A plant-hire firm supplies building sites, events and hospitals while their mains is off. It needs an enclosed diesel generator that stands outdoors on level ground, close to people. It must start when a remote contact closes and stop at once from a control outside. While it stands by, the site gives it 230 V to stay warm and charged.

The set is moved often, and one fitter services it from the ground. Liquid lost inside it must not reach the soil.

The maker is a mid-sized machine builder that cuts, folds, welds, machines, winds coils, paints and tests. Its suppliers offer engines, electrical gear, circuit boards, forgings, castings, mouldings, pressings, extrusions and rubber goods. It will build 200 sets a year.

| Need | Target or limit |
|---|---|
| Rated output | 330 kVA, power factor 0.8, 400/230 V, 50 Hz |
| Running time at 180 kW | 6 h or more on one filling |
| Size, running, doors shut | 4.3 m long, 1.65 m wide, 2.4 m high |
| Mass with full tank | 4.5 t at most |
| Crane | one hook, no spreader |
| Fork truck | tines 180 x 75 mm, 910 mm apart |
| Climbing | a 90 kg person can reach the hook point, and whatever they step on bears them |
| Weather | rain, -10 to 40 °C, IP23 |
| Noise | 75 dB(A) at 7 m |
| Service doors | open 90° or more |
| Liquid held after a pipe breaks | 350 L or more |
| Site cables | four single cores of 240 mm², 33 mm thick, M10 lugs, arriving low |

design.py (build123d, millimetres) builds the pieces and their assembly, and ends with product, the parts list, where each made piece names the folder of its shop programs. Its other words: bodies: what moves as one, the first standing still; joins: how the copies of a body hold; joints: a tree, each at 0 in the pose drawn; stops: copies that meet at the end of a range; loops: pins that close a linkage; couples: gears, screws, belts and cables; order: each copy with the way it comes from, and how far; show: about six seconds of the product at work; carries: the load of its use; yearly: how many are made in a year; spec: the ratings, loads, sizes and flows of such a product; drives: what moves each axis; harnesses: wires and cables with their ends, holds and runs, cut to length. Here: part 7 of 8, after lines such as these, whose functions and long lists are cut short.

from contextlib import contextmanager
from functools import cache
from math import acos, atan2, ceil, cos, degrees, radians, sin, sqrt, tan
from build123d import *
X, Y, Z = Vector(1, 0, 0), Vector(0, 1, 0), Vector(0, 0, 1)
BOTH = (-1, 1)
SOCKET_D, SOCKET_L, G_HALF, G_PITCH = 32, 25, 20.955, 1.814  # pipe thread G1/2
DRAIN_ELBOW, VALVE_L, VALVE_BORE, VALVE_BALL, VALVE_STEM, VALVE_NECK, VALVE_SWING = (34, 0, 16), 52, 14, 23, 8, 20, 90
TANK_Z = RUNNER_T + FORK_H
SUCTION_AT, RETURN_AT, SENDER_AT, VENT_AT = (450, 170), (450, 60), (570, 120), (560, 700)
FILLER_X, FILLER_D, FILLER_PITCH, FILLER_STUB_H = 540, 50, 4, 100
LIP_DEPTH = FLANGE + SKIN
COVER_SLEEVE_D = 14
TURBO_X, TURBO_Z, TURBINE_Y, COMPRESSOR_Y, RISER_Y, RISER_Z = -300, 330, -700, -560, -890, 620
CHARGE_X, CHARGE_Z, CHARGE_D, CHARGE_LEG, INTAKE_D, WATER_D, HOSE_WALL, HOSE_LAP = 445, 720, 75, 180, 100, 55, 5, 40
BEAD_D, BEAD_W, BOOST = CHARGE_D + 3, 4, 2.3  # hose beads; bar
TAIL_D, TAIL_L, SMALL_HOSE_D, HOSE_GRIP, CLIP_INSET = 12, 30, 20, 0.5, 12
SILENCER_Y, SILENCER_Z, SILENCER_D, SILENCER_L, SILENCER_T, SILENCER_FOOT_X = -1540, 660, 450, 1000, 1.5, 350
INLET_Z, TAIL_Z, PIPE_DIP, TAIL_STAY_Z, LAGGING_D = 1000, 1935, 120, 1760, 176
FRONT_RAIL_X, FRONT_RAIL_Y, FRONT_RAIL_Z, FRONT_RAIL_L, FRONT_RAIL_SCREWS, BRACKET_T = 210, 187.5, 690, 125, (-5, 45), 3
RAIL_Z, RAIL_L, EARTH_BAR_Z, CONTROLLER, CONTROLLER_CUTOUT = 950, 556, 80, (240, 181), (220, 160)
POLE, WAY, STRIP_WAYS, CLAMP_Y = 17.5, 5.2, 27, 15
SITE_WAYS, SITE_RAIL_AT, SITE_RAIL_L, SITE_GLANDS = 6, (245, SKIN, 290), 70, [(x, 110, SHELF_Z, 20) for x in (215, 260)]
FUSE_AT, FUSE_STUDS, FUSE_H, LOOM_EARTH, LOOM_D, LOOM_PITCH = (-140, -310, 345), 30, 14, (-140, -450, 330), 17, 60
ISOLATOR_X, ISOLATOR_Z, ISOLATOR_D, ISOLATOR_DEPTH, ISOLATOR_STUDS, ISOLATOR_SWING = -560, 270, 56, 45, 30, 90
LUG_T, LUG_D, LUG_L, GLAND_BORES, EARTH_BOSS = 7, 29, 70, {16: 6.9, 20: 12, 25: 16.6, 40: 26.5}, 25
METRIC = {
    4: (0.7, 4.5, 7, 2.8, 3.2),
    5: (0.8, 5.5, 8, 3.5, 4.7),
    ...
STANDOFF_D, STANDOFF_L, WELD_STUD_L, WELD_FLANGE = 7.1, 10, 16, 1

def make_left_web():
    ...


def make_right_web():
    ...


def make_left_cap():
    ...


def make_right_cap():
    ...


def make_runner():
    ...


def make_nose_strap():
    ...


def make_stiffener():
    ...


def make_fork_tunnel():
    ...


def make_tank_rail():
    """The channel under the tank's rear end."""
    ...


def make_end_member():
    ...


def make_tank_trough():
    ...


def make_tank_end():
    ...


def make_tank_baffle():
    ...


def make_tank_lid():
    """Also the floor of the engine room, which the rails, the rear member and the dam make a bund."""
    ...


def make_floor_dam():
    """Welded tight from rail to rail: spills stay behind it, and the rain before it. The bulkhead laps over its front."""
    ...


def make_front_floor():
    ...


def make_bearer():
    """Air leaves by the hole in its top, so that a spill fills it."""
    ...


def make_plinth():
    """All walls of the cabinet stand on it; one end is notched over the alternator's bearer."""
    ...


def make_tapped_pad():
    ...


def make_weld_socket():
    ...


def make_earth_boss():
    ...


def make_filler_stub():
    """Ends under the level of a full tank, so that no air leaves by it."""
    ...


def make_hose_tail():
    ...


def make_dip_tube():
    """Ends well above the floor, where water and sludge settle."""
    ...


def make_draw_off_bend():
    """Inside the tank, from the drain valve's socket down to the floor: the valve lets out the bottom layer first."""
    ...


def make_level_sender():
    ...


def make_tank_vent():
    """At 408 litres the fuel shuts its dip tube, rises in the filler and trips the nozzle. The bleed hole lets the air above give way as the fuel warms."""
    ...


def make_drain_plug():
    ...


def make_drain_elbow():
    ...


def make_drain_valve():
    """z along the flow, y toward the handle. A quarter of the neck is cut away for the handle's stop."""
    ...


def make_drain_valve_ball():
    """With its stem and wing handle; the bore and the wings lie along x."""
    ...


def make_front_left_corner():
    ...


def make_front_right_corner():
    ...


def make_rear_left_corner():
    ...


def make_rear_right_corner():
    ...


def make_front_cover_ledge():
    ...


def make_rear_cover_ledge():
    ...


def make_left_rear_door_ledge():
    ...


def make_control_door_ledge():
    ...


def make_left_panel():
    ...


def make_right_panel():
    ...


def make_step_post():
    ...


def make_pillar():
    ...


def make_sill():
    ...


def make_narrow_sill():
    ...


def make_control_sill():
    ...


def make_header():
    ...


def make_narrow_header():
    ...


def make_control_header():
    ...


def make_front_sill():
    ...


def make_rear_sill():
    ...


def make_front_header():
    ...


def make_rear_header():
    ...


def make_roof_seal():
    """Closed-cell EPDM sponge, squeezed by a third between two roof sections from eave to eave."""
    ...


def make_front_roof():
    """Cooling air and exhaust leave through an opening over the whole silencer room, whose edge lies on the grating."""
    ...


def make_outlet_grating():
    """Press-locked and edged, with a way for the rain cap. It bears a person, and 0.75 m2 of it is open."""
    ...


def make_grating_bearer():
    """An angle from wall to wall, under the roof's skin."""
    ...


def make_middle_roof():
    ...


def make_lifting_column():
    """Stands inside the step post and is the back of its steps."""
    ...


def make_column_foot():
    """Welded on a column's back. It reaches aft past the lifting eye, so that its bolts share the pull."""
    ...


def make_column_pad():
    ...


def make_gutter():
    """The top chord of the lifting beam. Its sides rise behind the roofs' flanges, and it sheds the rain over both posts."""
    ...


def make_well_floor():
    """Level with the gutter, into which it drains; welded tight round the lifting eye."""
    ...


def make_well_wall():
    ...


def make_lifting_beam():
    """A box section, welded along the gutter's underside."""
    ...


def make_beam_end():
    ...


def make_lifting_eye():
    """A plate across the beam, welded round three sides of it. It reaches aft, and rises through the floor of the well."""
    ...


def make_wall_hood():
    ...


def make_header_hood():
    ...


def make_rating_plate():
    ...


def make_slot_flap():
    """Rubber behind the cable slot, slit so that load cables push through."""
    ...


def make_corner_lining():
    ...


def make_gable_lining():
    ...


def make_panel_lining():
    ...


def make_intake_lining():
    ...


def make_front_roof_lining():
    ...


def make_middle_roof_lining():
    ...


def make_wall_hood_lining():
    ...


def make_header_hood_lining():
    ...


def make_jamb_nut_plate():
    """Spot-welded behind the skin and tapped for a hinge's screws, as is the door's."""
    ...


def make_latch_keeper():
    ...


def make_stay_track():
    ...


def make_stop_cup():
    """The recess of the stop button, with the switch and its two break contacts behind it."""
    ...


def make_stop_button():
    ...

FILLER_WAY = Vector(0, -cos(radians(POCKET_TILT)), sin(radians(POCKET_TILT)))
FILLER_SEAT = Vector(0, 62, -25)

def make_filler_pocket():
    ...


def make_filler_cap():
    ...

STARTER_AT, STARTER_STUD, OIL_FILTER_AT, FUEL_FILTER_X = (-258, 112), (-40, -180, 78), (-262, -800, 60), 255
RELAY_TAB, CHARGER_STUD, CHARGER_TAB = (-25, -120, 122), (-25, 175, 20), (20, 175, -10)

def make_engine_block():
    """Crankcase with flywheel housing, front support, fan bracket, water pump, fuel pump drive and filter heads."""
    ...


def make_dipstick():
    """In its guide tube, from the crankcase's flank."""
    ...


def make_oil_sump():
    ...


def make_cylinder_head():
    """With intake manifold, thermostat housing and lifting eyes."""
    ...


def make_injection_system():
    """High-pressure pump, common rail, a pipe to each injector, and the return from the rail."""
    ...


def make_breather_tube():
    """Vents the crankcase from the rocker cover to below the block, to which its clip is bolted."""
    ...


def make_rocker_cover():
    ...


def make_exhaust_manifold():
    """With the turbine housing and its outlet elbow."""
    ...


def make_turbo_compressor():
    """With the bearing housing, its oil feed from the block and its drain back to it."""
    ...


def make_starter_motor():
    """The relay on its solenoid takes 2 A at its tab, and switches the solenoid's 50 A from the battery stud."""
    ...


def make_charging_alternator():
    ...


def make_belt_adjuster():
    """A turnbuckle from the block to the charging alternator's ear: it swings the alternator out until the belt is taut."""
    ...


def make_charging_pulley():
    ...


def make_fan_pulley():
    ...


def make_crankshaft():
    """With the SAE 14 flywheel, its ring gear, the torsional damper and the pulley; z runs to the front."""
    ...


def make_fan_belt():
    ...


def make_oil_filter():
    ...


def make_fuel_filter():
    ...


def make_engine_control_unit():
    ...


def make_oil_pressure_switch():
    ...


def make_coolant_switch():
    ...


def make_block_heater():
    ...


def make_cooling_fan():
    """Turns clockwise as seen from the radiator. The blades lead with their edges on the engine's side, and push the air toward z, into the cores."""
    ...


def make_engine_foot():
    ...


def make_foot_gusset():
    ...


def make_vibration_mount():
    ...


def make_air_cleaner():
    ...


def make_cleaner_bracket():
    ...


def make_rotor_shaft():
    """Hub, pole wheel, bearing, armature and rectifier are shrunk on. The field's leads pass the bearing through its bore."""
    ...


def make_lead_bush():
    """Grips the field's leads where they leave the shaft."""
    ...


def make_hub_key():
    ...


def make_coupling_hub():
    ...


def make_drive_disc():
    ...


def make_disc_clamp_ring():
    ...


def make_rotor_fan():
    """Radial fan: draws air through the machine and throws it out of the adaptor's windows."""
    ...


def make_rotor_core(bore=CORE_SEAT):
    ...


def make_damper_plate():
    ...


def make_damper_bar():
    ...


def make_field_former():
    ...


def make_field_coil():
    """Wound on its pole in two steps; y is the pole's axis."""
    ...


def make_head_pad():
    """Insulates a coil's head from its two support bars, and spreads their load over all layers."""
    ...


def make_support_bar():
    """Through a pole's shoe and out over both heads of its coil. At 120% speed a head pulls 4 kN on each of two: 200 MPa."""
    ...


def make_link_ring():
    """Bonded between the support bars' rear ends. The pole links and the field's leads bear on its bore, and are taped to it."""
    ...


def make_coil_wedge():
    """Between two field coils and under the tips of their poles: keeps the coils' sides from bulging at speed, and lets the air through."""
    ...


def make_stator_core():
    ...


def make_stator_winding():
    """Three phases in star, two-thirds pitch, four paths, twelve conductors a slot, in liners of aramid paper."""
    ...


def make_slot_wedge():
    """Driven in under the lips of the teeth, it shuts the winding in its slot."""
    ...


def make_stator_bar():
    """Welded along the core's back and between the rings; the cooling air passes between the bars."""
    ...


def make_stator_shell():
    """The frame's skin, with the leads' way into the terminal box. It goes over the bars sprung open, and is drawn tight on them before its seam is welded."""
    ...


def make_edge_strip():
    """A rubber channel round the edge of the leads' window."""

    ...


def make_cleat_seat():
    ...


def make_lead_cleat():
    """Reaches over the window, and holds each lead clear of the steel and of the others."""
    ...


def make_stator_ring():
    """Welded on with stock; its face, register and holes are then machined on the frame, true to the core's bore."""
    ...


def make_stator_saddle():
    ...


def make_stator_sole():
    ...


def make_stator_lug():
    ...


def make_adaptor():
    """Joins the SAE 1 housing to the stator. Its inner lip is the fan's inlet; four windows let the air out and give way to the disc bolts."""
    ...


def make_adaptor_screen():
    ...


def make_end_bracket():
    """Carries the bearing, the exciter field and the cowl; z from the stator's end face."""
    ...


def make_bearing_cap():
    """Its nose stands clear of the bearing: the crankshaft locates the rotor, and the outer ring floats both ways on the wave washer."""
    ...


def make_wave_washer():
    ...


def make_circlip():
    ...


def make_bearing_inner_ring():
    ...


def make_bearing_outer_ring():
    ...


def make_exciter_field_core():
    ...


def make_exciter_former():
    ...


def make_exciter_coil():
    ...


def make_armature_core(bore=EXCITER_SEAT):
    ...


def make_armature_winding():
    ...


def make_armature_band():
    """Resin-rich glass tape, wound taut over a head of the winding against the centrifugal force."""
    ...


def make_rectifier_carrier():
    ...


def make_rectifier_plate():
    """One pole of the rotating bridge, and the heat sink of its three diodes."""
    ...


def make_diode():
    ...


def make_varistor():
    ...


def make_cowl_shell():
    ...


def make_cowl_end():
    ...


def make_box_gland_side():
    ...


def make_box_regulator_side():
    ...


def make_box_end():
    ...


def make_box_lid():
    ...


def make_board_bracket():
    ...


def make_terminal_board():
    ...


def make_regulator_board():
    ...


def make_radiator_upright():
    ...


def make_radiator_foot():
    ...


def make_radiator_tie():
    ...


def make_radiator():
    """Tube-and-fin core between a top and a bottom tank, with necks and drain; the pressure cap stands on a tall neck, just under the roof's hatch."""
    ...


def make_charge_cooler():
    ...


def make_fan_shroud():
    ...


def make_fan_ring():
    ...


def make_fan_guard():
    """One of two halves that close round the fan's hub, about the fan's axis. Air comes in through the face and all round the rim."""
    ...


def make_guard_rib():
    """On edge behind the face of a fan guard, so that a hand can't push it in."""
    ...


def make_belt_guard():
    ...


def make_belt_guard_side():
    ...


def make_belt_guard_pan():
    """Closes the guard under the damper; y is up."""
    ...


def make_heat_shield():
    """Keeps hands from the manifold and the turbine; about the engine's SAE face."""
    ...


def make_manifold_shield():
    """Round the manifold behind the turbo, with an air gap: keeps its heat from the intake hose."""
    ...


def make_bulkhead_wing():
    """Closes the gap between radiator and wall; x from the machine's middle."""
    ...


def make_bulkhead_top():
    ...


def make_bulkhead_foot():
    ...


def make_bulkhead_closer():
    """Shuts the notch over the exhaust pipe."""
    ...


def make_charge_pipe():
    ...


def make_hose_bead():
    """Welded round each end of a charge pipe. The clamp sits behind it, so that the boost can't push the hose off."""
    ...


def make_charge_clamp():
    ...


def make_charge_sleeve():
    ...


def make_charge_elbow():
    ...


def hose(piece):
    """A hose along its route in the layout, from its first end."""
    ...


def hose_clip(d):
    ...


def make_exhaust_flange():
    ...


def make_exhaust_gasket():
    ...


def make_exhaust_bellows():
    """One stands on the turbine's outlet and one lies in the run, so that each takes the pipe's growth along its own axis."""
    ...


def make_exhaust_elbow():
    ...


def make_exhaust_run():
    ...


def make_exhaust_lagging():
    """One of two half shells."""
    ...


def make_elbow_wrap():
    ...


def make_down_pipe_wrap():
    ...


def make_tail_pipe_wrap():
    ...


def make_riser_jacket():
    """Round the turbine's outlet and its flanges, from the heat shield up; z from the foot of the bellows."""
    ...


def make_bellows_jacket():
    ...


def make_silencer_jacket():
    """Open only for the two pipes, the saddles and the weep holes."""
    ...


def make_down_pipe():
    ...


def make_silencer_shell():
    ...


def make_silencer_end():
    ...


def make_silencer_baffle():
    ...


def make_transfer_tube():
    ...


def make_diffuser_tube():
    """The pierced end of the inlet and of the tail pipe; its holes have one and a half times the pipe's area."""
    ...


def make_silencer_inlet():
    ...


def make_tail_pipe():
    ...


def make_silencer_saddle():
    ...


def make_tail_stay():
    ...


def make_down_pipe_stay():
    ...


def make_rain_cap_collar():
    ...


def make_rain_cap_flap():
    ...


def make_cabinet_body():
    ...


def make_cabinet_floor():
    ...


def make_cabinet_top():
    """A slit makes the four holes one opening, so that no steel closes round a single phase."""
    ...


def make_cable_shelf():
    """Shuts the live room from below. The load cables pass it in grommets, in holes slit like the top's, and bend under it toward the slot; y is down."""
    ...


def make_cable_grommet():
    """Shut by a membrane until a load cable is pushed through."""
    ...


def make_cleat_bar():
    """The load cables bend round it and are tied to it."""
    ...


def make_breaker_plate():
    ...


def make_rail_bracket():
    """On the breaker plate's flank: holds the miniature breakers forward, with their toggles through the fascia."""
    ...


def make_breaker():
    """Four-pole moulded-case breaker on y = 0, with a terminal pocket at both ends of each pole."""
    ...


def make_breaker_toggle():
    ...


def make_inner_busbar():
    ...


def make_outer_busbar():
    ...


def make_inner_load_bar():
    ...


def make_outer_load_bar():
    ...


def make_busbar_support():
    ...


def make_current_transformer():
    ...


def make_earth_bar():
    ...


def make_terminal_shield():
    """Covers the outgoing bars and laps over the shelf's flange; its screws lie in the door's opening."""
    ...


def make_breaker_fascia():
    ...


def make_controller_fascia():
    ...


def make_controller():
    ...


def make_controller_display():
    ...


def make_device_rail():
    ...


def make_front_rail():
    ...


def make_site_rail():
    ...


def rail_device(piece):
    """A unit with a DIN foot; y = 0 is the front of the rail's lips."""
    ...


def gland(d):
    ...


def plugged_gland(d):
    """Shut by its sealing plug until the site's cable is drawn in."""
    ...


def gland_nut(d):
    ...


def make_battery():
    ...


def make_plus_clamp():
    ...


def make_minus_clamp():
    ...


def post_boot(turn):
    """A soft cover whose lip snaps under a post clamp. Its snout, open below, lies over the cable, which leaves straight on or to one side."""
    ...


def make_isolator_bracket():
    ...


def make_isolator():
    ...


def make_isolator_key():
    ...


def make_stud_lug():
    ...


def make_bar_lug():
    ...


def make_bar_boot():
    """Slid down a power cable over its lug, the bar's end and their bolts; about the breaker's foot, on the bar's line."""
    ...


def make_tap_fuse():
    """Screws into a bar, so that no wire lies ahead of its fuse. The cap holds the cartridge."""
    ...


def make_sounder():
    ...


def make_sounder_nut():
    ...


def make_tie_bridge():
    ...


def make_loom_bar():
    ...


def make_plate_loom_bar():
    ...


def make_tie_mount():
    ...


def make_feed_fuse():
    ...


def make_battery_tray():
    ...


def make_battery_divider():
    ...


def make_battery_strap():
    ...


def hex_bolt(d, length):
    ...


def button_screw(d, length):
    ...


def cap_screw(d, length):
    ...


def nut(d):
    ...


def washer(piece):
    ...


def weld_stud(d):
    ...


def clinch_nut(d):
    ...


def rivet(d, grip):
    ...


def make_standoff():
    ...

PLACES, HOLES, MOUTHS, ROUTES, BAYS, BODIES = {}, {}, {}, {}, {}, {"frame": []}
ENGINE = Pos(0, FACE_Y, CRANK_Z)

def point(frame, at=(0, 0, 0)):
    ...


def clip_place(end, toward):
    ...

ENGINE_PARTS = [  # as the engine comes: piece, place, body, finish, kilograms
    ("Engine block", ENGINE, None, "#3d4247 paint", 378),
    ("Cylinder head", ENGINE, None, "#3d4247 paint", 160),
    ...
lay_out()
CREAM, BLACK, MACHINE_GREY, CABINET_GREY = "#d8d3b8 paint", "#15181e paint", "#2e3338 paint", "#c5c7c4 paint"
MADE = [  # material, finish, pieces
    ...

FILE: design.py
    ("steel DC01", CREAM, "Sill, Narrow sill, Control sill, Front sill, Rear sill, Header, Narrow header, Control header, Front header, Rear header"),
    ("steel DC01", CREAM, "Front cover, Rear cover, Front roof, Middle roof, Rear roof, Roof hatch, Wall hood, Door hood, Header hood"),
    ("steel DC01", CREAM, "Left front door, Left rear door, Right front door, Right rear door, Control door, Stay bracket, Stay track, Latch keeper"),
    ("mild steel S235", CREAM, "Lifting column, Lifting beam, Lifting eye, Gutter, Beam end, Jamb nut plate, Door nut plate"),
    ("stainless steel 304", "stainless steel", "Stay bar, Heat shield"),
    ("aluminium 5052-H32", "aluminium", "Rating plate"),
    ("aluminium 5052-H32", "tin", "Rectifier plate"),
    ("rubber EPDM", "black rubber", "Window gasket"),
    ("rubber NBR", "black rubber", "Slot flap"),
    ("foam", "black rubber", "Roof seal, Hatch gasket"),
    ("foam", "#232323 foam", "Corner lining, Gable lining, Panel lining, Intake lining, Front cover lining, Rear cover lining"),
    ("foam", "#232323 foam", "Vented door lining, Plain door lining, Narrow door lining, Front roof lining, Middle roof lining, Rear roof lining"),
    ("foam", "#232323 foam", "Wall hood lining, Door hood lining, Header hood lining"),
    ("mild steel S235", BLACK, "Engine foot, Foot gusset, Cleaner bracket, Isolator bracket, Radiator upright, Radiator foot"),
    ("steel DC01", BLACK, "Radiator tie, Fan shroud, Fan ring, Fan guard, Belt guard, Belt guard side, Belt guard pan, Skid bridge"),
    ("galvanised steel DX51D", "zinc steel", "Bulkhead wing, Bulkhead top, Bulkhead foot, Bulkhead closer, Breaker plate, Plate loom bar, Rail bracket"),
    ("aluminium 6063-T6", "aluminium", "Charge pipe, Hose bead"),
    ("mild steel S235", "#a9abad paint", "Exhaust flange, Exhaust run, Down pipe, Down pipe stay, Tail pipe, Tail stay, Transfer tube, Diffuser tube"),
    ("mild steel S235", "#a9abad paint", "Silencer shell, Silencer end, Silencer baffle, Silencer inlet, Silencer saddle"),
    ("mild steel S235", MACHINE_GREY, "Stator shell, Stator bar, Stator ring, Stator saddle, Stator sole, Stator lug, Board bracket"),
    ("steel DC01", MACHINE_GREY, "Box gland side, Box regulator side, Box end, Box lid, Cowl shell, Cowl end, Adaptor screen, Stator bridge"),
    ("cast iron", MACHINE_GREY, "Adaptor, End bracket"),
    ("steel C45", "steel", "Rotor shaft, Coupling hub, Disc clamp ring"),
    ("mild steel S235", "zinc steel", "Bearing cap"),
    ("spring steel", "blackened steel", "Drive disc"),
    ("aluminium A356", "aluminium", "Rotor fan"),
    ("electrical steel M400-50A", "steel", "Stator core, Rotor core, Exciter field core, Armature core"),
    ("copper winding", "copper", "Stator winding, Field coil, Exciter coil, Armature winding"),
    ("copper ETP", "copper", "Damper plate, Damper bar"),
    ("copper ETP", "tin", "Inner busbar, Outer busbar, Inner load bar, Outer load bar, Earth bar"),
    ("GPO-3 laminate", "#9c2a20 plastic", "Terminal board, Busbar support, Field former, Exciter former"),
    ("G10 laminate", "#9aa56a plastic", "Rectifier carrier"),
    ("FR4", "green plastic", "Regulator board"),
    ("steel DC01", CABINET_GREY, "Cabinet body, Cabinet floor, Cabinet top, Cabinet bridge, Loom bar, Cable shelf"),
    ("mild steel S235", CABINET_GREY, "Cleat bar"),
    ("steel DC01", CREAM, "Breaker fascia, Controller fascia"),
    ("PC V0", "clear", "Terminal shield"),
    ("steel DC01", CREAM, "Front cover ledge, Rear cover ledge, Left rear door ledge, Control door ledge"),
    ("pultruded GRP", "#e4dfc4 plastic", "Slot wedge, Coil wedge"),
    ("insulation winding", "#d9c48a plastic", "Armature band"),
    ("steel C45", "steel", "Support bar"),
    ("G10 laminate", "#9aa56a plastic", "Head pad, Link ring"),
    ("GPO-3 laminate", "#9c2a20 plastic", "Lead cleat"),
    ("mild steel S235", MACHINE_GREY, "Cleat seat"),
    ("mild steel S235", BLACK, "Column pad, Floor dam, Guard rib"),
    ("mild steel S235", CREAM, "Column foot, Well floor, Well wall, Grating bearer"),
    ("steel DC01", CREAM, "Well roof"),
    ("foam", "#232323 foam", "Well roof lining"),
    ("foam", "black rubber", "Well seal"),
    ("stainless steel 304", "stainless steel", "Manifold shield"),
]
STANDARDS = {"Hex bolt": "ISO4017", "Button screw": "ISO7380", "Cap screw": "ISO4762", "Nut": "ISO4032", "Washer": "ISO7089", "Clinch nut": "CLINCH", "Rivet": "RIVET"}
DIESEL = "diesel engine, six in line, 8.7 L, turbocharged, 300 kW at 1500 rpm and 40 C, with 24 V starter and starter relay, charging alternator, belt, filters and control unit"
HINGE, LATCH, BALL_VALVE = "stainless strap hinge 70 x 97", "stainless paddle latch with spring and key lock", "ball valve G1/2 with PTFE seats and wing handle"
RAIN_CAP, STOP_SWITCH = "exhaust rain cap 130 with clamp collar", "latching emergency stop switch 24 V 6 A, two break contacts, in a recessed cup"
FILLER, BREAKER = "recessed fuel filler with locking cap", "moulded-case circuit breaker, 4 poles, 400 V 630 A 36 kA, set to 476 A, shunt trip 24 V"
GENSET_CONTROLLER, ISOLATOR = "generator set controller with display 24 V 8 W", "battery isolator switch 24 V 250 A with detent, two studs M10"


def thread(male, d, pitch, start, end):
    return {"male": male, "d": d, "pitch": pitch, "from": start, "to": end}

def bought(name, material, finish, grams, *threads, **more):
    return {"bought": name, "material": material, "finish": finish, "grams": grams, "threads": list(threads), **more}


def pipe_thread(length):
    return thread(True, G_HALF, G_PITCH, (0, 0, 0), (0, 0, -length))


def fine_thread(d):
    return thread(True, d, 1.5, (0, 0, 0), (0, 0, -12))


def stud_thread(start, way, d=10, length=20):
    return thread(True, d, METRIC[d][0], start, Vector(start) + way * length)


def rubber_hose(name, material, grams, finish="black rubber"):
    return bought(name, material, finish, grams, flexible=True)


BOUGHT = {
    **{piece: bought(DIESEL, "rubber EPDM" if piece == "Fan belt" else "cast iron", finish, kg * 1000) for piece, _, _, finish, kg in ENGINE_PARTS},
    "Oil pressure switch": bought("oil pressure switch 24 V 0.5 A, 1 bar", "mild steel S235", "zinc steel", 90, fine_thread(12)),
    "Coolant switch": bought("temperature switch 24 V 0.5 A, 103 C", "brass CW617N", "brass", 50, fine_thread(12)),
    "Block heater": bought("block heater 230 V 1000 W with thermostat and thermal cut-out", "brass CW617N", "black plastic", 450, fine_thread(36)),
    "Cooling fan": bought("pusher fan 760, eight blades", "PA6-GF30", "black plastic", 4500),
    "Air cleaner": bought("dry air cleaner 300 with paper element and bands", "PP", "black plastic", 9000),
    "Vibration mount": bought("bonded anti-vibration mount 450 kg, M16", "mild steel S235", "zinc steel", 1300),
    "Radiator": bought("radiator core 980 x 1060 x 100 with tanks and 1 bar cap", "aluminium 3003-H14", "#33363a paint", 48000),
    "Charge cooler": bought("charge-air cooler core 800 x 1000 x 60 with tanks", "aluminium 3003-H14", "aluminium", 26000),
    "Exhaust bellows": bought("stainless exhaust bellows 130 with weld ends", "stainless steel 304", "stainless steel", 1600),
    "Exhaust elbow": bought("weld bend 90 degrees 130 x 2, R 190", "mild steel S235", "#a9abad paint", 1900),
    "Exhaust gasket": bought("exhaust flange gasket 125, graphite on steel", "graphite", "dark grey paint", 60),
    "Exhaust lagging": bought("half shell of glass-fibre needle felt 130 x 23, 650 C", "felt", "#d9d6cc fabric", 340),
    **{
        piece: bought(f"tape of glass-fibre needle felt, 650 C, {metres} m, wound 23 thick and tied with wire", "felt", "#d9d6cc fabric", 40 * metres)
        for piece, metres in (("Elbow wrap", 10), ("Down pipe wrap", 18), ("Tail pipe wrap", 28))
    },
    **{
        piece: bought(f"quilted blanket of glass-fibre needle felt {size}, 650 C, in waterproof cloth, wrapped and laced with wire", "felt", "#b9bbbd fabric", grams)
        for piece, size, grams in (("Riser jacket", "750 x 160", 300), ("Bellows jacket", "600 x 200", 400), ("Silencer jacket", "1570 x 1500", 7000))
    },
    "Outlet grating": bought("press-locked steel grating 30 x 2, mesh 33 x 66, 1267 x 655, edged, with a cut-out", "mild steel S235", CREAM, 14500),
    "Draw-off bend": bought("weld bend 90 degrees 30 x 2.6, R 33.5", "mild steel S235", "steel", 90),
    "Rain cap collar": bought(RAIN_CAP, "stainless steel 304", "stainless steel", 350),
    "Rain cap flap": bought(RAIN_CAP, "stainless steel 304", "stainless steel", 300),
    "Top hose": rubber_hose("coolant hose elbow 55 x 5", "rubber EPDM", 550),
    "Bottom hose": rubber_hose("flexible coolant hose 55 x 5", "rubber EPDM", 1100),
    "Intake hose": rubber_hose("flexible air intake hose 100 x 5", "rubber EPDM", 1500),
    "Charge sleeve": rubber_hose("silicone charge-air hose 75 x 5", "silicone", 160, "#b5381f rubber"),
    "Charge elbow": rubber_hose("silicone charge-air hose elbow 75 x 5", "silicone", 460, "#b5381f rubber"),
    "Fuel hose": rubber_hose("fuel hose 12 x 4, 830 long", "rubber NBR", 200),
    "Return hose": rubber_hose("fuel hose 12 x 4, 930 long", "rubber NBR", 220),
    "Oil drain hose": rubber_hose("oil hose 12 x 4", "rubber NBR", 130),
    "Coolant drain hose": rubber_hose("coolant hose 12 x 4", "rubber EPDM", 170),
    "Filler hose": rubber_hose("fuel filler hose 50 x 5", "rubber NBR", 300),
    **{f"Hose clip {d}": bought(f"worm-drive hose clip {d}", "stainless steel 304", "stainless steel", 5 + d // 6, flexible=d == LAGGING_D) for d in (20, 60, 65, 110, LAGGING_D)},
    "Charge clamp": bought("T-bolt hose clip 85, band 19 x 0.7", "stainless steel 304", "stainless steel", 85, flexible=True),
    "Hose tail": bought("hose tail G1/2 x 12", "brass CW617N", "brass", 80, pipe_thread(14)),
    "Dip tube": bought("hose tail G1/2 x 12 with dip tube", "brass CW617N", "brass", 130, pipe_thread(14)),
    "Level sender": bought("fuel level sender G1/2, 10 to 180 ohm", "stainless steel 304", "stainless steel", 250, pipe_thread(14)),
    "Tank vent": bought("tank breather G1/2 on a stand pipe, with fill-limit tube", "mild steel S235", "zinc steel", 500, pipe_thread(14)),
    "Drain plug": bought("sealing plug G1/2", "mild steel S235", "zinc steel", 60, pipe_thread(10)),
    "Drain elbow": bought("elbow G1/2, both ends male", "brass CW617N", "brass", 150, pipe_thread(12), thread(True, G_HALF, G_PITCH, DRAIN_ELBOW, Vector(DRAIN_ELBOW) + X * 12)),
    "Drain valve": bought(BALL_VALVE, "brass CW617N", "nickel", 150, *(thread(False, G_HALF, G_PITCH, Z * z, Z * (z + 13)) for z in (0, VALVE_L - 13))),
    "Drain valve ball": bought(BALL_VALVE, "brass CW617N", "#a8261c paint", 50),
    "Filler pocket": bought(FILLER, "PA6-GF30", "#2b3446 plastic", 350, thread(True, FILLER_D, FILLER_PITCH, FILLER_SEAT + FILLER_WAY * 16, FILLER_SEAT + FILLER_WAY * 2)),
    "Filler cap": bought(FILLER, "PA6-GF30", "#3c4a63 plastic", 120, thread(False, FILLER_D, FILLER_PITCH, (0, 0, 0), (0, 0, -12))),
    "Hinge plate": bought(HINGE, "stainless steel 304", "stainless steel", 90),
    "Hinge strap": bought(HINGE, "stainless steel 304", "stainless steel", 90),
    "Latch pan": bought(LATCH, "stainless steel 304", "chrome", 300),
    "Latch paddle": bought(LATCH, "stainless steel 304", "chrome", 150),
    "Latch lock": bought(LATCH, "zinc", "black plastic", 40),
    "Door seal": bought("self-adhesive EPDM sponge seal 16 x 18, frame 685 x 1090", "foam", "black rubber", 150),
    "Narrow door seal": bought("self-adhesive EPDM sponge seal 16 x 18, frame 650 x 1090", "foam", "black rubber", 150),
    "Control door seal": bought("self-adhesive EPDM sponge seal 16 x 18, frame 650 x 1045", "foam", "black rubber", 145),
    "Window pane": bought("toughened glass 330 x 240 x 4", "glass", "clear", 790),
    "Cover washer": bought(f"cup washer M6 x 30 with spacer sleeve {COVER_SLEEVE_D} x {LIP_DEPTH}", "PA6", "black plastic", 10),
    "Stop cup": bought(STOP_SWITCH, "PC", "#4a4038 plastic", 150),
    "Stop button": bought(STOP_SWITCH, "PC", "#c8201a plastic", 20),
    "Lead bush": bought("silicone cable bush 20 x 13.5 x 8", "silicone", "#b5381f rubber", 2),
    "Edge strip": bought("silicone edge strip for 5 mm sheet, 500 long", "silicone", "black rubber", 20, flexible=True),
    "Hub key": bought("parallel key 25 x 14 x 70, DIN 6885", "steel C45", "steel", 175),
    "Bearing inner ring": {"bought": "BEARING 6314"},
    "Bearing outer ring": {"bought": "BEARING 6314"},
    "Wave washer": bought("wave spring washer 149 x 133 for a bearing 6314, free height 9, 500 N at 4, solid at 1", "spring steel", "blackened steel", 25),
    "Circlip": bought("circlip DIN 471, 70 x 2.5", "spring steel", "blackened steel", 22, flexible=True),
    "Standoff": {"bought": "STANDOFF M4x10"},
    **{
        f"Weld stud M{d}": bought(f"weld stud M{d} x {WELD_STUD_L}, ISO 13918", "mild steel S235", "steel", d - 2, stud_thread((0, 0, WELD_FLANGE), Z, d, WELD_STUD_L - WELD_FLANGE))
        for d in (6, 8)
    },
    **{
        piece: bought(f"stud diode 70 A 1200 V, M6, {pole} on the stud", "copper", "zinc steel", 17, stud_thread((0, 0, 0), -Z, 6, 8))
        for piece, pole in (("Diode", "cathode"), ("Reverse diode", "anode"))
    },
    "Varistor": bought("varistor disc 25, 420 V", "cast epoxy", "#1f4fa0 plastic", 10),
    "Breaker": bought(BREAKER, "BMC", "#3a3d40 plastic", 7800),
    "Breaker toggle": bought(BREAKER, "BMC", "black plastic", 40),
    "Current transformer": bought("current transformer 600/5 A, 5 VA, for bar 30 x 10", "PC V0", "black plastic", 250),
    "Controller": bought(GENSET_CONTROLLER, "PC-ABS", "#2a2e36 plastic", 700),
    "Controller display": bought(GENSET_CONTROLLER, "PC", "#b9c4bd plastic", 10),
    "Device rail": bought(f"DIN rail 35 x 7.5, {RAIL_L} long", "galvanised steel DX51D", "zinc steel", 190),
    "Front rail": bought(f"DIN rail 35 x 7.5, {FRONT_RAIL_L} long", "galvanised steel DX51D", "zinc steel", 43),
    "Site rail": bought(f"DIN rail 35 x 7.5, {SITE_RAIL_L} long", "galvanised steel DX51D", "zinc steel", 24),
    "Cable grommet": bought("closed membrane grommet M50, for cables of 22 to 35", "rubber EPDM", "black rubber", 15),
    "Battery charger": bought("rail-mounted battery charger 230 V to 24 V 5 A", "PC-ABS V0", "#2a2e36 plastic", 500),
    "Miniature breaker": bought("miniature circuit breaker, 1 pole, 60 V DC 10 A", "PA6 V0", "#dcdcd6 plastic", 110),
    "Mains breaker": bought("miniature circuit breaker, 2 poles, 230 V 10 A", "PA6 V0", "#dcdcd6 plastic", 220),
    "Sensing breaker": bought("miniature circuit breaker, 3 poles, 400 V 2 A", "PA6 V0", "#dcdcd6 plastic", 330),
    "Tap fuse": bought("fuse 10 x 38 gG 500 V 6 A 120 kA in a busbar holder with stud M6", "PA6 V0", "black plastic", 40, stud_thread((0, 0, 0), -Z, 6, 8)),
    "Bar boot": bought("insulating boot for a bar 30 x 10 with a lug of 240 mm2", "silicone", "#b5381f rubber", 60),
    "Feed fuse": bought("strip fuse 32 V 15 A in its holder, two studs M5", "PA6-GF30", "black plastic", 45, *(stud_thread((s * FUSE_STUDS / 2, 0, FUSE_H), Z, 5, 12) for s in BOTH)),
    "Tie mount": bought("cable tie mount with stud M6, for 150 C", "PA6-GF30", "black plastic", 5, stud_thread((0, 0, 0), -Z, 6, 8)),
    "Large washer M12": bought("washer ISO 7093, 13 x 37 x 3", "mild steel S235", "zinc steel", 22),
    **{f"Conical washer M{d}": bought(f"conical washer DIN 6796 for M{d}, pressed flat", "spring steel", "zinc steel", grams) for d, grams in ((6, 1.4), (10, 6), (12, 12))},
    "Control relay": bought("relay 24 V 16 A in a rail socket", "PA6 V0", "#27548f plastic", 90),
    "Terminal strip": bought(f"rail terminal strip, {STRIP_WAYS} ways, 2.5 mm2, with bridges, a partition and an earth terminal", "PA6 V0", "#8d9094 plastic", 180),
    "Site terminals": bought(f"rail terminal strip, {SITE_WAYS} ways, 2.5 mm2, with a partition and an earth terminal", "PA6 V0", "#8d9094 plastic", 45),
    "Battery": bought("starter battery 12 V 100 Ah, 353 x 175 x 190", "PP", "black plastic", 24000),
    "Plus clamp": bought("battery post clamp +, M8", "brass CW617N", "zinc steel", 130),
    "Minus clamp": bought("battery post clamp -, M8", "brass CW617N", "zinc steel", 130),
    "Plus boot": bought("boot for a post clamp, straight, red", "rubber EPDM", "#c8201a rubber", 20),
    "Minus boot": bought("boot for a post clamp, straight, black", "rubber EPDM", "black rubber", 20),
    "Angled plus boot": bought("boot for a post clamp, left elbow, red", "rubber EPDM", "#c8201a rubber", 20),
    "Angled minus boot": bought("boot for a post clamp, right elbow, black", "rubber EPDM", "black rubber", 20),
    "Isolator": bought(ISOLATOR, "PA6-GF30", "black plastic", 280, *(stud_thread((0, s * ISOLATOR_STUDS / 2, -ISOLATOR_DEPTH), -Z) for s in BOTH)),
    "Isolator key": bought(ISOLATOR, "PA6-GF30", "#c8201a plastic", 20),
    "Stud lug": bought("tubular cable lug 240 mm2, M12", "copper", "zinc steel", 215),
    "Bar lug": bought("tubular cable lug 240 mm2, M10", "copper", "zinc steel", 215),
    "Sounder": bought("alarm buzzer 24 V 0.5 W for a 22 mm hole", "PC", "black plastic", 25, fine_thread(22)),
    "Sounder nut": bought("lock nut M22 x 1.5", "PA6", "black plastic", 2, thread(False, 22, 1.5, (0, 0, 0), (0, 0, 6))),
    **{f"Gland M{d}": bought(f"cable gland M{d} x 1.5", "PA6", "black plastic", d, fine_thread(d)) for d in (16, 25, 40)},
    "Gland M20": bought("cable gland M20 x 1.5 for cables of 6 to 12, with sealing plug", "PA6", "black plastic", 22, fine_thread(20)),
    **{f"Gland nut M{d}": bought(f"gland lock nut M{d} x 1.5", "PA6", "black plastic", 5, thread(False, d, 1.5, (0, 0, 0), (0, 0, 6))) for d in GLAND_BORES},
}
BOUGHT["Starter motor"]["threads"].append(stud_thread(STARTER_STUD, -Y))
BOUGHT["Charging alternator"]["threads"].append(stud_thread(CHARGER_STUD, Y, 8))


def parts_list():
    pieces = {piece: {"folder": piece.lower().replace(" ", "_"), "material": material, "finish": finish} for material, finish, names in MADE for piece in names.split(", ")}
    for piece in ("Skid bridge", "Stator bridge", "Cabinet bridge"):
        pieces[piece]["folder"] = "tie_bridge"
    for piece, entry in BOUGHT.items():
        tapped = [thread(False, d, pitch, start, Vector(start) + Vector(way) * length) for start, way, length, d, pitch in sorted(HOLES.get(piece, ())) if pitch]
        pieces[piece] = {key: value for key, value in {**entry, "threads": entry.get("threads", []) + tapped}.items() if value}
    for piece in PLACES:
        kind, _, size = piece.rpartition(" ")
        if kind in STANDARDS:
            pieces[piece] = {"bought": f"{STANDARDS[kind]} {size}", "finish": "stainless steel" if kind in ("Button screw", "Rivet") else "zinc steel"}
    return pieces


def hose_flow(of, bar, piece):
    route, _, _, bore = ROUTES[piece]
    return {"of": of, "bar": bar, "in": clip_place(*route[:2]).position, "out": clip_place(route[-1], route[-2]).position, "bore": round(0.7 * bore)}


def flows():
    yield {**hose_flow("diesel", 0, "Fuel hose"), "in": (*SUCTION_AT, TANK_Z + 30)}
    yield hose_flow("diesel", 0.5, "Return hose")
    ports = {"in": point(PLACES["Drain elbow"][0], -Z * 10), "out": point(PLACES["Drain valve"][0], Z * (VALVE_L - 5))}
    yield {"of": "diesel", "bar": 0, **ports, "open": {"drain valve": VALVE_SWING}, "shut": {"drain valve": 0}, "bore": 10}
    yield from (hose_flow("coolant", 1, piece) for piece in ("Top hose", "Bottom hose"))
    yield hose_flow("air", 0, "Intake hose")
    for elbow, sleeve in zip(PLACES["Charge elbow"], PLACES["Charge sleeve"]):
        yield {"of": "air", "bar": BOOST, "in": point(elbow, Z * (CLIP_INSET - CHARGE_LEG)), "out": point(sleeve, Z * CLIP_INSET), "bore": round(0.7 * CHARGE_D)}
    yield {"of": "exhaust gas", "bar": 0.05, "in": point(ENGINE, (TURBO_X, RISER_Y, RISER_Z - 20)), "out": (-TURBO_X, SILENCER_Y, TAIL_Z - 20), "bore": 90}


def copies(piece, part):
    return [place * part for place in PLACES[piece]]


if __name__ == "__main__":
    assembly = Compound(children=[
        *copies("Tank trough", make_tank_trough()),  # Tank trough
        *copies("Weld socket", make_weld_socket()),  # Weld socket
        *copies("Draw-off bend", make_draw_off_bend()),  # Draw-off bend
        *copies("Tank baffle", make_tank_baffle()),  # Tank baffle
        *copies("Tank end", make_tank_end()),  # Tank end
        *copies("Tank lid", make_tank_lid()),  # Tank lid
        *copies("Filler stub", make_filler_stub()),  # Filler stub
        *copies("Fork tunnel", make_fork_tunnel()),  # Fork tunnel
        *copies("End member", make_end_member()),  # End member
        *copies("Left web", make_left_web()),  # Left web
        *copies("Runner", make_runner()),  # Runner
        *copies("Nose strap", make_nose_strap()),  # Nose strap
        *copies("Left cap", make_left_cap()),  # Left cap
        *copies("Stiffener", make_stiffener()),  # Stiffener
        *copies("Right web", make_right_web()),  # Right web
        *copies("Right cap", make_right_cap()),  # Right cap
        *copies("Tank rail", make_tank_rail()),  # Tank rail
        *copies("Front floor", make_front_floor()),  # Front floor
        *copies("Floor dam", make_floor_dam()),  # Floor dam
        *copies("Earth boss", make_earth_boss()),  # Earth boss
        *copies("Bearer", make_bearer()),  # Bearer
        *copies("Tapped pad", make_tapped_pad()),  # Tapped pad
        *copies("Column pad", make_column_pad()),  # Column pad
        *copies("Isolator bracket", make_isolator_bracket()),  # Isolator bracket
        *copies("Plinth", make_plinth()),  # Plinth
        *copies("Battery tray", make_battery_tray()),  # Battery tray
        *copies("Battery divider", make_battery_divider()),  # Battery divider
        *copies("Weld stud M8", weld_stud(8)),  # Weld stud M8
        *copies("Skid bridge", make_tie_bridge()),  # Skid bridge
        *copies("Dip tube", make_dip_tube()),  # Dip tube
        *copies("Hose tail", make_hose_tail()),  # Hose tail
        *copies("Level sender", make_level_sender()),  # Level sender
        *copies("Tank vent", make_tank_vent()),  # Tank vent
        *copies("Drain plug", make_drain_plug()),  # Drain plug
        *copies("Drain elbow", make_drain_elbow()),  # Drain elbow
        *copies("Drain valve", make_drain_valve()),  # Drain valve
        *copies("Drain valve ball", make_drain_valve_ball()),  # Drain valve ball
        *copies("Hex bolt M10x20", hex_bolt(10, 20)),  # Hex bolt M10x20
        *copies("Battery", make_battery()),  # Battery
        *copies("Plus clamp", make_plus_clamp()),  # Plus clamp
        *copies("Hex bolt M8x16", hex_bolt(8, 16)),  # Hex bolt M8x16
        *copies("Minus clamp", make_minus_clamp()),  # Minus clamp
        *copies("Battery strap", make_battery_strap()),  # Battery strap
        *copies("Nut M8", nut(8)),  # Nut M8
        *copies("Isolator", make_isolator()),  # Isolator
        *copies("Isolator key", make_isolator_key()),  # Isolator key
        *copies("Hex bolt M6x16", hex_bolt(6, 16)),  # Hex bolt M6x16
        *copies("Nut M10", nut(10)),  # Nut M10
        *copies("Cabinet body", make_cabinet_body()),  # Cabinet body
        *copies("Clinch nut M6", clinch_nut(6)),  # Clinch nut M6
        *copies("Cable shelf", make_cable_shelf()),  # Cable shelf
        *copies("Cleat bar", make_cleat_bar()),  # Cleat bar
        *copies("Cabinet floor", make_cabinet_floor()),  # Cabinet floor
        *copies("Loom bar", make_loom_bar()),  # Loom bar
        *copies("Cabinet top", make_cabinet_top()),  # Cabinet top
        *copies("Cabinet bridge", make_tie_bridge()),  # Cabinet bridge
        *copies("Gland M40", gland(40)),  # Gland M40
        *copies("Gland nut M40", gland_nut(40)),  # Gland nut M40
        *copies("Gland M25", gland(25)),  # Gland M25
        *copies("Gland nut M25", gland_nut(25)),  # Gland nut M25
        *copies("Gland M16", gland(16)),  # Gland M16
        *copies("Gland nut M16", gland_nut(16)),  # Gland nut M16
        *copies("Cable grommet", make_cable_grommet()),  # Cable grommet
        *copies("Earth bar", make_earth_bar()),  # Earth bar
        *copies("Hex bolt M10x25", hex_bolt(10, 25)),  # Hex bolt M10x25
        *copies("Hex bolt M8x20", hex_bolt(8, 20)),  # Hex bolt M8x20
        *copies("Breaker plate", make_breaker_plate()),  # Breaker plate
        *copies("Plate loom bar", make_plate_loom_bar()),  # Plate loom bar
        *copies("Rail bracket", make_rail_bracket()),  # Rail bracket
        *copies("Breaker", make_breaker()),  # Breaker
        *copies("Breaker toggle", make_breaker_toggle()),  # Breaker toggle
        *copies("Hex bolt M6x12", hex_bolt(6, 12)),  # Hex bolt M6x12
        *copies("Outer busbar", make_outer_busbar()),  # Outer busbar
        *copies("Conical washer M10", washer("Conical washer M10")),  # Conical washer M10
        *copies("Inner busbar", make_inner_busbar()),  # Inner busbar
        *copies("Current transformer", make_current_transformer()),  # Current transformer
        *copies("Cap screw M4x8", cap_screw(4, 8)),  # Cap screw M4x8
        *copies("Busbar support", make_busbar_support()),  # Busbar support
        *copies("Hex bolt M8x45", hex_bolt(8, 45)),  # Hex bolt M8x45
        *copies("Hex bolt M8x25", hex_bolt(8, 25)),  # Hex bolt M8x25
        *copies("Bar lug", make_bar_lug()),  # Bar lug
        *copies("Hex bolt M10x35", hex_bolt(10, 35)),  # Hex bolt M10x35
        *copies("Outer load bar", make_outer_load_bar()),  # Outer load bar
        *copies("Inner load bar", make_inner_load_bar()),  # Inner load bar
        *copies("Front rail", make_front_rail()),  # Front rail
        *copies("Button screw M5x12", button_screw(5, 12)),  # Button screw M5x12
        *copies("Miniature breaker", rail_device("Miniature breaker")),  # Miniature breaker
        *copies("Mains breaker", rail_device("Mains breaker")),  # Mains breaker
        *copies("Sensing breaker", rail_device("Sensing breaker")),  # Sensing breaker
        *copies("Device rail", make_device_rail()),  # Device rail
        *copies("Rivet 4x3", rivet(4, 3)),  # Rivet 4x3
        *copies("Terminal strip", rail_device("Terminal strip")),  # Terminal strip
        *copies("Site rail", make_site_rail()),  # Site rail
        *copies("Site terminals", rail_device("Site terminals")),  # Site terminals
        *copies("Gland M20", plugged_gland(20)),  # Gland M20
        *copies("Gland nut M20", gland_nut(20)),  # Gland nut M20
        *copies("Control relay", rail_device("Control relay")),  # Control relay
        *copies("Battery charger", rail_device("Battery charger")),  # Battery charger
        *copies("Vibration mount", make_vibration_mount()),  # Vibration mount
        *copies("Hex bolt M12x20", hex_bolt(12, 20)),  # Hex bolt M12x20
        *copies("Engine block", make_engine_block()),  # Engine block
        *copies("Cylinder head", make_cylinder_head()),  # Cylinder head
        *copies("Injection system", make_injection_system()),  # Injection system
        *copies("Rocker cover", make_rocker_cover()),  # Rocker cover
        *copies("Breather tube", make_breather_tube()),  # Breather tube
        *copies("Oil sump", make_oil_sump()),  # Oil sump
        *copies("Dipstick", make_dipstick()),  # Dipstick
        *copies("Exhaust manifold", make_exhaust_manifold()),  # Exhaust manifold
        *copies("Turbo compressor", make_turbo_compressor()),  # Turbo compressor
        *copies("Starter motor", make_starter_motor()),  # Starter motor
        *copies("Charging alternator", make_charging_alternator()),  # Charging alternator
        *copies("Belt adjuster", make_belt_adjuster()),  # Belt adjuster
        *copies("Oil filter", make_oil_filter()),  # Oil filter
        *copies("Fuel filter", make_fuel_filter()),  # Fuel filter
        *copies("Engine control unit", make_engine_control_unit()),  # Engine control unit
        *copies("Crankshaft", make_crankshaft()),  # Crankshaft
        *copies("Fan pulley", make_fan_pulley()),  # Fan pulley
        *copies("Charging pulley", make_charging_pulley()),  # Charging pulley
        *copies("Fan belt", make_fan_belt()),  # Fan belt
        *copies("Oil pressure switch", make_oil_pressure_switch()),  # Oil pressure switch
        *copies("Coolant switch", make_coolant_switch()),  # Coolant switch
        *copies("Block heater", make_block_heater()),  # Block heater
        *copies("Feed fuse", make_feed_fuse()),  # Feed fuse
        *copies("Nut M5", nut(5)),  # Nut M5
        *copies("Tie mount", make_tie_mount()),  # Tie mount
        *copies("Stator core", make_stator_core()),  # Stator core
        *copies("Stator bar", make_stator_bar()),  # Stator bar
        *copies("Stator shell", make_stator_shell()),  # Stator shell
        *copies("Stator ring", make_stator_ring()),  # Stator ring
        *copies("Stator saddle", make_stator_saddle()),  # Stator saddle
        *copies("Stator sole", make_stator_sole()),  # Stator sole
        *copies("Stator lug", make_stator_lug()),  # Stator lug
        *copies("Cleat seat", make_cleat_seat()),  # Cleat seat
        *copies("Edge strip", make_edge_strip()),  # Edge strip
        *copies("Lead cleat", make_lead_cleat()),  # Lead cleat
        *copies("Box end", make_box_end()),  # Box end
        *copies("Board bracket", make_board_bracket()),  # Board bracket
        *copies("Box gland side", make_box_gland_side()),  # Box gland side
        *copies("Box regulator side", make_box_regulator_side()),  # Box regulator side
        *copies("Stator bridge", make_tie_bridge()),  # Stator bridge
        *copies("Stator winding", make_stator_winding()),  # Stator winding
        *copies("Slot wedge", make_slot_wedge()),  # Slot wedge
        *copies("Adaptor", make_adaptor()),  # Adaptor
        *copies("Hex bolt M12x35", hex_bolt(12, 35)),  # Hex bolt M12x35
        *copies("Rotor shaft", make_rotor_shaft()),  # Rotor shaft
        *copies("Rotor core", make_rotor_core()),  # Rotor core
        *copies("Damper plate", make_damper_plate()),  # Damper plate
        *copies("Damper bar", make_damper_bar()),  # Damper bar
        *copies("Field former", make_field_former()),  # Field former
        *copies("Field coil", make_field_coil()),  # Field coil
        *copies("Coil wedge", make_coil_wedge()),  # Coil wedge
        *copies("Head pad", make_head_pad()),  # Head pad
        *copies("Support bar", make_support_bar()),  # Support bar
        *copies("Link ring", make_link_ring()),  # Link ring
        *copies("Hub key", make_hub_key()),  # Hub key
        *copies("Coupling hub", make_coupling_hub()),  # Coupling hub
        *copies("Rotor fan", make_rotor_fan()),  # Rotor fan
        *copies("Drive disc", make_drive_disc()),  # Drive disc
        *copies("Disc clamp ring", make_disc_clamp_ring()),  # Disc clamp ring
        *copies("Hex bolt M16x35", hex_bolt(16, 35)),  # Hex bolt M16x35
        *copies("Lead bush", make_lead_bush()),  # Lead bush
        *copies("Bearing cap", make_bearing_cap()),  # Bearing cap
        *copies("Bearing inner ring", make_bearing_inner_ring()),  # Bearing inner ring
        *copies("Bearing outer ring", make_bearing_outer_ring()),  # Bearing outer ring
        *copies("Circlip", make_circlip()),  # Circlip
        *copies("Wave washer", make_wave_washer()),  # Wave washer
        *copies("End bracket", make_end_bracket()),  # End bracket
        *copies("Cap screw M6x70", cap_screw(6, 70)),  # Cap screw M6x70
        *copies("Armature core", make_armature_core()),  # Armature core
        *copies("Armature winding", make_armature_winding()),  # Armature winding
        *copies("Armature band", make_armature_band()),  # Armature band
        *copies("Exciter field core", make_exciter_field_core()),  # Exciter field core
        *copies("Exciter former", make_exciter_former()),  # Exciter former
        *copies("Exciter coil", make_exciter_coil()),  # Exciter coil
        *copies("Rectifier carrier", make_rectifier_carrier()),  # Rectifier carrier
        *copies("Varistor", make_varistor()),  # Varistor
        *copies("Rectifier plate", make_rectifier_plate()),  # Rectifier plate
        *copies("Conical washer M6", washer("Conical washer M6")),  # Conical washer M6
        *copies("Hex bolt M6x35", hex_bolt(6, 35)),  # Hex bolt M6x35
        *copies("Nut M6", nut(6)),  # Nut M6
        *copies("Diode", make_diode()),  # Diode
        *copies("Reverse diode", make_diode()),  # Reverse diode
        *copies("Cowl shell", make_cowl_shell()),  # Cowl shell
        *copies("Cowl end", make_cowl_end()),  # Cowl end
        *copies("Standoff", make_standoff()),  # Standoff
        *copies("Regulator board", make_regulator_board()),  # Regulator board
        *copies("Terminal board", make_terminal_board()),  # Terminal board
        *copies("Large washer M12", washer("Large washer M12")),  # Large washer M12
        *copies("Hex bolt M12x80", hex_bolt(12, 80)),  # Hex bolt M12x80
        *copies("Nut M12", nut(12)),  # Nut M12
        *copies("Washer M8", washer("Washer M8")),  # Washer M8
        *copies("Hex bolt M8x35", hex_bolt(8, 35)),  # Hex bolt M8x35
        *copies("Stud lug", make_stud_lug()),  # Stud lug
        *copies("Conical washer M12", washer("Conical washer M12")),  # Conical washer M12
        *copies("Hex bolt M12x25", hex_bolt(12, 25)),  # Hex bolt M12x25
        *copies("Adaptor screen", make_adaptor_screen()),  # Adaptor screen
        *copies("Engine foot", make_engine_foot()),  # Engine foot
        *copies("Foot gusset", make_foot_gusset()),  # Foot gusset
        *copies("Belt guard pan", make_belt_guard_pan()),  # Belt guard pan
        *copies("Belt guard", make_belt_guard()),  # Belt guard
        *copies("Hex bolt M6x20", hex_bolt(6, 20)),  # Hex bolt M6x20
        *copies("Belt guard side", make_belt_guard_side()),  # Belt guard side
        *copies("Heat shield", make_heat_shield()),  # Heat shield
        *copies("Manifold shield", make_manifold_shield()),  # Manifold shield
        *copies("Cooling fan", make_cooling_fan()),  # Cooling fan
        *copies("Cleaner bracket", make_cleaner_bracket()),  # Cleaner bracket
        *copies("Air cleaner", make_air_cleaner()),  # Air cleaner
        *copies("Box lid", make_box_lid()),  # Box lid
        *copies("Plus boot", post_boot(0)),  # Plus boot
        *copies("Angled minus boot", post_boot(-90)),  # Angled minus boot
        *copies("Angled plus boot", post_boot(90)),  # Angled plus boot
        *copies("Minus boot", post_boot(0)),  # Minus boot
        *copies("Bar boot", make_bar_boot()),  # Bar boot
        *copies("Tap fuse", make_tap_fuse()),  # Tap fuse
        *copies("Terminal shield", make_terminal_shield()),  # Terminal shield
        *copies("Washer M6", washer("Washer M6")),  # Washer M6
        *copies("Button screw M6x16", button_screw(6, 16)),  # Button screw M6x16
        *copies("Breaker fascia", make_breaker_fascia()),  # Breaker fascia
        *copies("Radiator", make_radiator()),  # Radiator
        *copies("Radiator upright", make_radiator_upright()),  # Radiator upright
        *copies("Radiator foot", make_radiator_foot()),  # Radiator foot
        *copies("Charge cooler", make_charge_cooler()),  # Charge cooler
        *copies("Radiator tie", make_radiator_tie()),  # Radiator tie
        *copies("Fan shroud", make_fan_shroud()),  # Fan shroud
        *copies("Fan ring", make_fan_ring()),  # Fan ring
        *copies("Bulkhead foot", make_bulkhead_foot()),  # Bulkhead foot
        *copies("Rivet 4x4", rivet(4, 4)),  # Rivet 4x4
        *copies("Bulkhead top", make_bulkhead_top()),  # Bulkhead top
        *copies("Fan guard", make_fan_guard()),  # Fan guard
        *copies("Guard rib", make_guard_rib()),  # Guard rib
        *copies("Bulkhead wing", make_bulkhead_wing()),  # Bulkhead wing
        *copies("Hose clip 65", hose_clip(65)),  # Hose clip 65
        *copies("Top hose", hose("Top hose")),  # Top hose
        *copies("Bottom hose", hose("Bottom hose")),  # Bottom hose
        *copies("Hose clip 110", hose_clip(110)),  # Hose clip 110
        *copies("Intake hose", hose("Intake hose")),  # Intake hose
        *copies("Charge sleeve", make_charge_sleeve()),  # Charge sleeve
        *copies("Charge pipe", make_charge_pipe()),  # Charge pipe
        *copies("Hose bead", make_hose_bead()),  # Hose bead
        *copies("Charge elbow", make_charge_elbow()),  # Charge elbow
        *copies("Charge clamp", make_charge_clamp()),  # Charge clamp
        *copies("Hose clip 20", hose_clip(20)),  # Hose clip 20
        *copies("Fuel hose", hose("Fuel hose")),  # Fuel hose
        *copies("Return hose", hose("Return hose")),  # Return hose

        *copies("Oil drain hose", hose("Oil drain hose")),  # Oil drain hose
        *copies("Coolant drain hose", hose("Coolant drain hose")),  # Coolant drain hose
        *copies("Silencer shell", make_silencer_shell()),  # Silencer shell
        *copies("Silencer baffle", make_silencer_baffle()),  # Silencer baffle
        *copies("Transfer tube", make_transfer_tube()),  # Transfer tube
        *copies("Silencer end", make_silencer_end()),  # Silencer end
        *copies("Silencer saddle", make_silencer_saddle()),  # Silencer saddle
        *copies("Diffuser tube", make_diffuser_tube()),  # Diffuser tube
        *copies("Silencer inlet", make_silencer_inlet()),  # Silencer inlet
        *copies("Tail pipe", make_tail_pipe()),  # Tail pipe
        *copies("Exhaust flange", make_exhaust_flange()),  # Exhaust flange
        *copies("Tail stay", make_tail_stay()),  # Tail stay
        *copies("Exhaust gasket", make_exhaust_gasket()),  # Exhaust gasket
        *copies("Exhaust bellows", make_exhaust_bellows()),  # Exhaust bellows
        *copies("Exhaust elbow", make_exhaust_elbow()),  # Exhaust elbow
        *copies("Exhaust run", make_exhaust_run()),  # Exhaust run
        *copies("Down pipe", make_down_pipe()),  # Down pipe
        *copies("Down pipe stay", make_down_pipe_stay()),  # Down pipe stay
        *copies("Elbow wrap", make_elbow_wrap()),  # Elbow wrap
        *copies("Exhaust lagging", make_exhaust_lagging()),  # Exhaust lagging
        *copies("Hose clip 176", hose_clip(176)),  # Hose clip 176
        *copies("Riser jacket", make_riser_jacket()),  # Riser jacket
        *copies("Bellows jacket", make_bellows_jacket()),  # Bellows jacket
        *copies("Silencer jacket", make_silencer_jacket()),  # Silencer jacket
        *copies("Down pipe wrap", make_down_pipe_wrap()),  # Down pipe wrap
        *copies("Tail pipe wrap", make_tail_pipe_wrap()),  # Tail pipe wrap
        *copies("Bulkhead closer", make_bulkhead_closer()),  # Bulkhead closer
        *copies("Rain cap collar", make_rain_cap_collar()),  # Rain cap collar
        *copies("Rain cap flap", make_rain_cap_flap()),  # Rain cap flap
        *copies("Lifting column", make_lifting_column()),  # Lifting column
        *copies("Column foot", make_column_foot()),  # Column foot
        *copies("Gutter", make_gutter()),  # Gutter
        *copies("Lifting beam", make_lifting_beam()),  # Lifting beam
        *copies("Lifting eye", make_lifting_eye()),  # Lifting eye
        *copies("Well floor", make_well_floor()),  # Well floor
        *copies("Well wall", make_well_wall()),  # Well wall
        *copies("Beam end", make_beam_end()),  # Beam end
        *copies("Front left corner", make_front_left_corner()),  # Front left corner
        *copies("Front cover ledge", make_front_cover_ledge()),  # Front cover ledge
        *copies("Corner lining", make_corner_lining()),  # Corner lining
        *copies("Gable lining", make_gable_lining()),  # Gable lining
        *copies("Left panel", make_left_panel()),  # Left panel
        *copies("Jamb nut plate", make_jamb_nut_plate()),  # Jamb nut plate
        *copies("Panel lining", make_panel_lining()),  # Panel lining
        *copies("Sill", make_sill()),  # Sill
        *copies("Header", make_header()),  # Header
        *copies("Stay track", make_stay_track()),  # Stay track
        *copies("Header hood", make_header_hood()),  # Header hood
        *copies("Header hood lining", make_header_hood_lining()),  # Header hood lining
        *copies("Step post", make_step_post()),  # Step post
        *copies("Latch keeper", make_latch_keeper()),  # Latch keeper
        *copies("Rear left corner", make_rear_left_corner()),  # Rear left corner
        *copies("Rear cover ledge", make_rear_cover_ledge()),  # Rear cover ledge
        *copies("Left rear door ledge", make_left_rear_door_ledge()),  # Left rear door ledge
        *copies("Wall hood", make_wall_hood()),  # Wall hood
        *copies("Wall hood lining", make_wall_hood_lining()),  # Wall hood lining
        *copies("Intake lining", make_intake_lining()),  # Intake lining
        *copies("Front right corner", make_front_right_corner()),  # Front right corner
        *copies("Right panel", make_right_panel()),  # Right panel
        *copies("Narrow sill", make_narrow_sill()),  # Narrow sill
        *copies("Narrow header", make_narrow_header()),  # Narrow header
        *copies("Pillar", make_pillar()),  # Pillar
        *copies("Rating plate", make_rating_plate()),  # Rating plate
        *copies("Rivet 3x3", rivet(3, 3)),  # Rivet 3x3
        *copies("Stop cup", make_stop_cup()),  # Stop cup
        *copies("Stop button", make_stop_button()),  # Stop button
        *copies("Filler pocket", make_filler_pocket()),  # Filler pocket
        *copies("Filler cap", make_filler_cap()),  # Filler cap
        *copies("Control sill", make_control_sill()),  # Control sill
        *copies("Weld stud M6", weld_stud(6)),  # Weld stud M6
        *copies("Slot flap", make_slot_flap()),  # Slot flap
        *copies("Control header", make_control_header()),  # Control header
        *copies("Rear right corner", make_rear_right_corner()),  # Rear right corner
        *copies("Control door ledge", make_control_door_ledge()),  # Control door ledge
        *copies("Hose clip 60", hose_clip(60)),  # Hose clip 60
        *copies("Filler hose", hose("Filler hose")),  # Filler hose
        *copies("Controller fascia", make_controller_fascia()),  # Controller fascia
        *copies("Sounder", make_sounder()),  # Sounder
        *copies("Sounder nut", make_sounder_nut()),  # Sounder nut
        *copies("Controller", make_controller()),  # Controller
        *copies("Controller display", make_controller_display()),  # Controller display
        *copies("Front sill", make_front_sill()),  # Front sill
        *copies("Front header", make_front_header()),  # Front header
        *copies("Rear sill", make_rear_sill()),  # Rear sill
        *copies("Rear header", make_rear_header()),  # Rear header
        *copies("Outlet grating", make_outlet_grating()),  # Outlet grating
        *copies("Grating bearer", make_grating_bearer()),  # Grating bearer
        *copies("Front roof", make_front_roof()),  # Front roof
        *copies("Roof seal", make_roof_seal()),  # Roof seal
        *copies("Middle roof", make_middle_roof()),  # Middle roof
        *copies("Front roof lining", make_front_roof_lining()),  # Front roof lining
        *copies("Middle roof lining", make_middle_roof_lining()),  # Middle roof lining
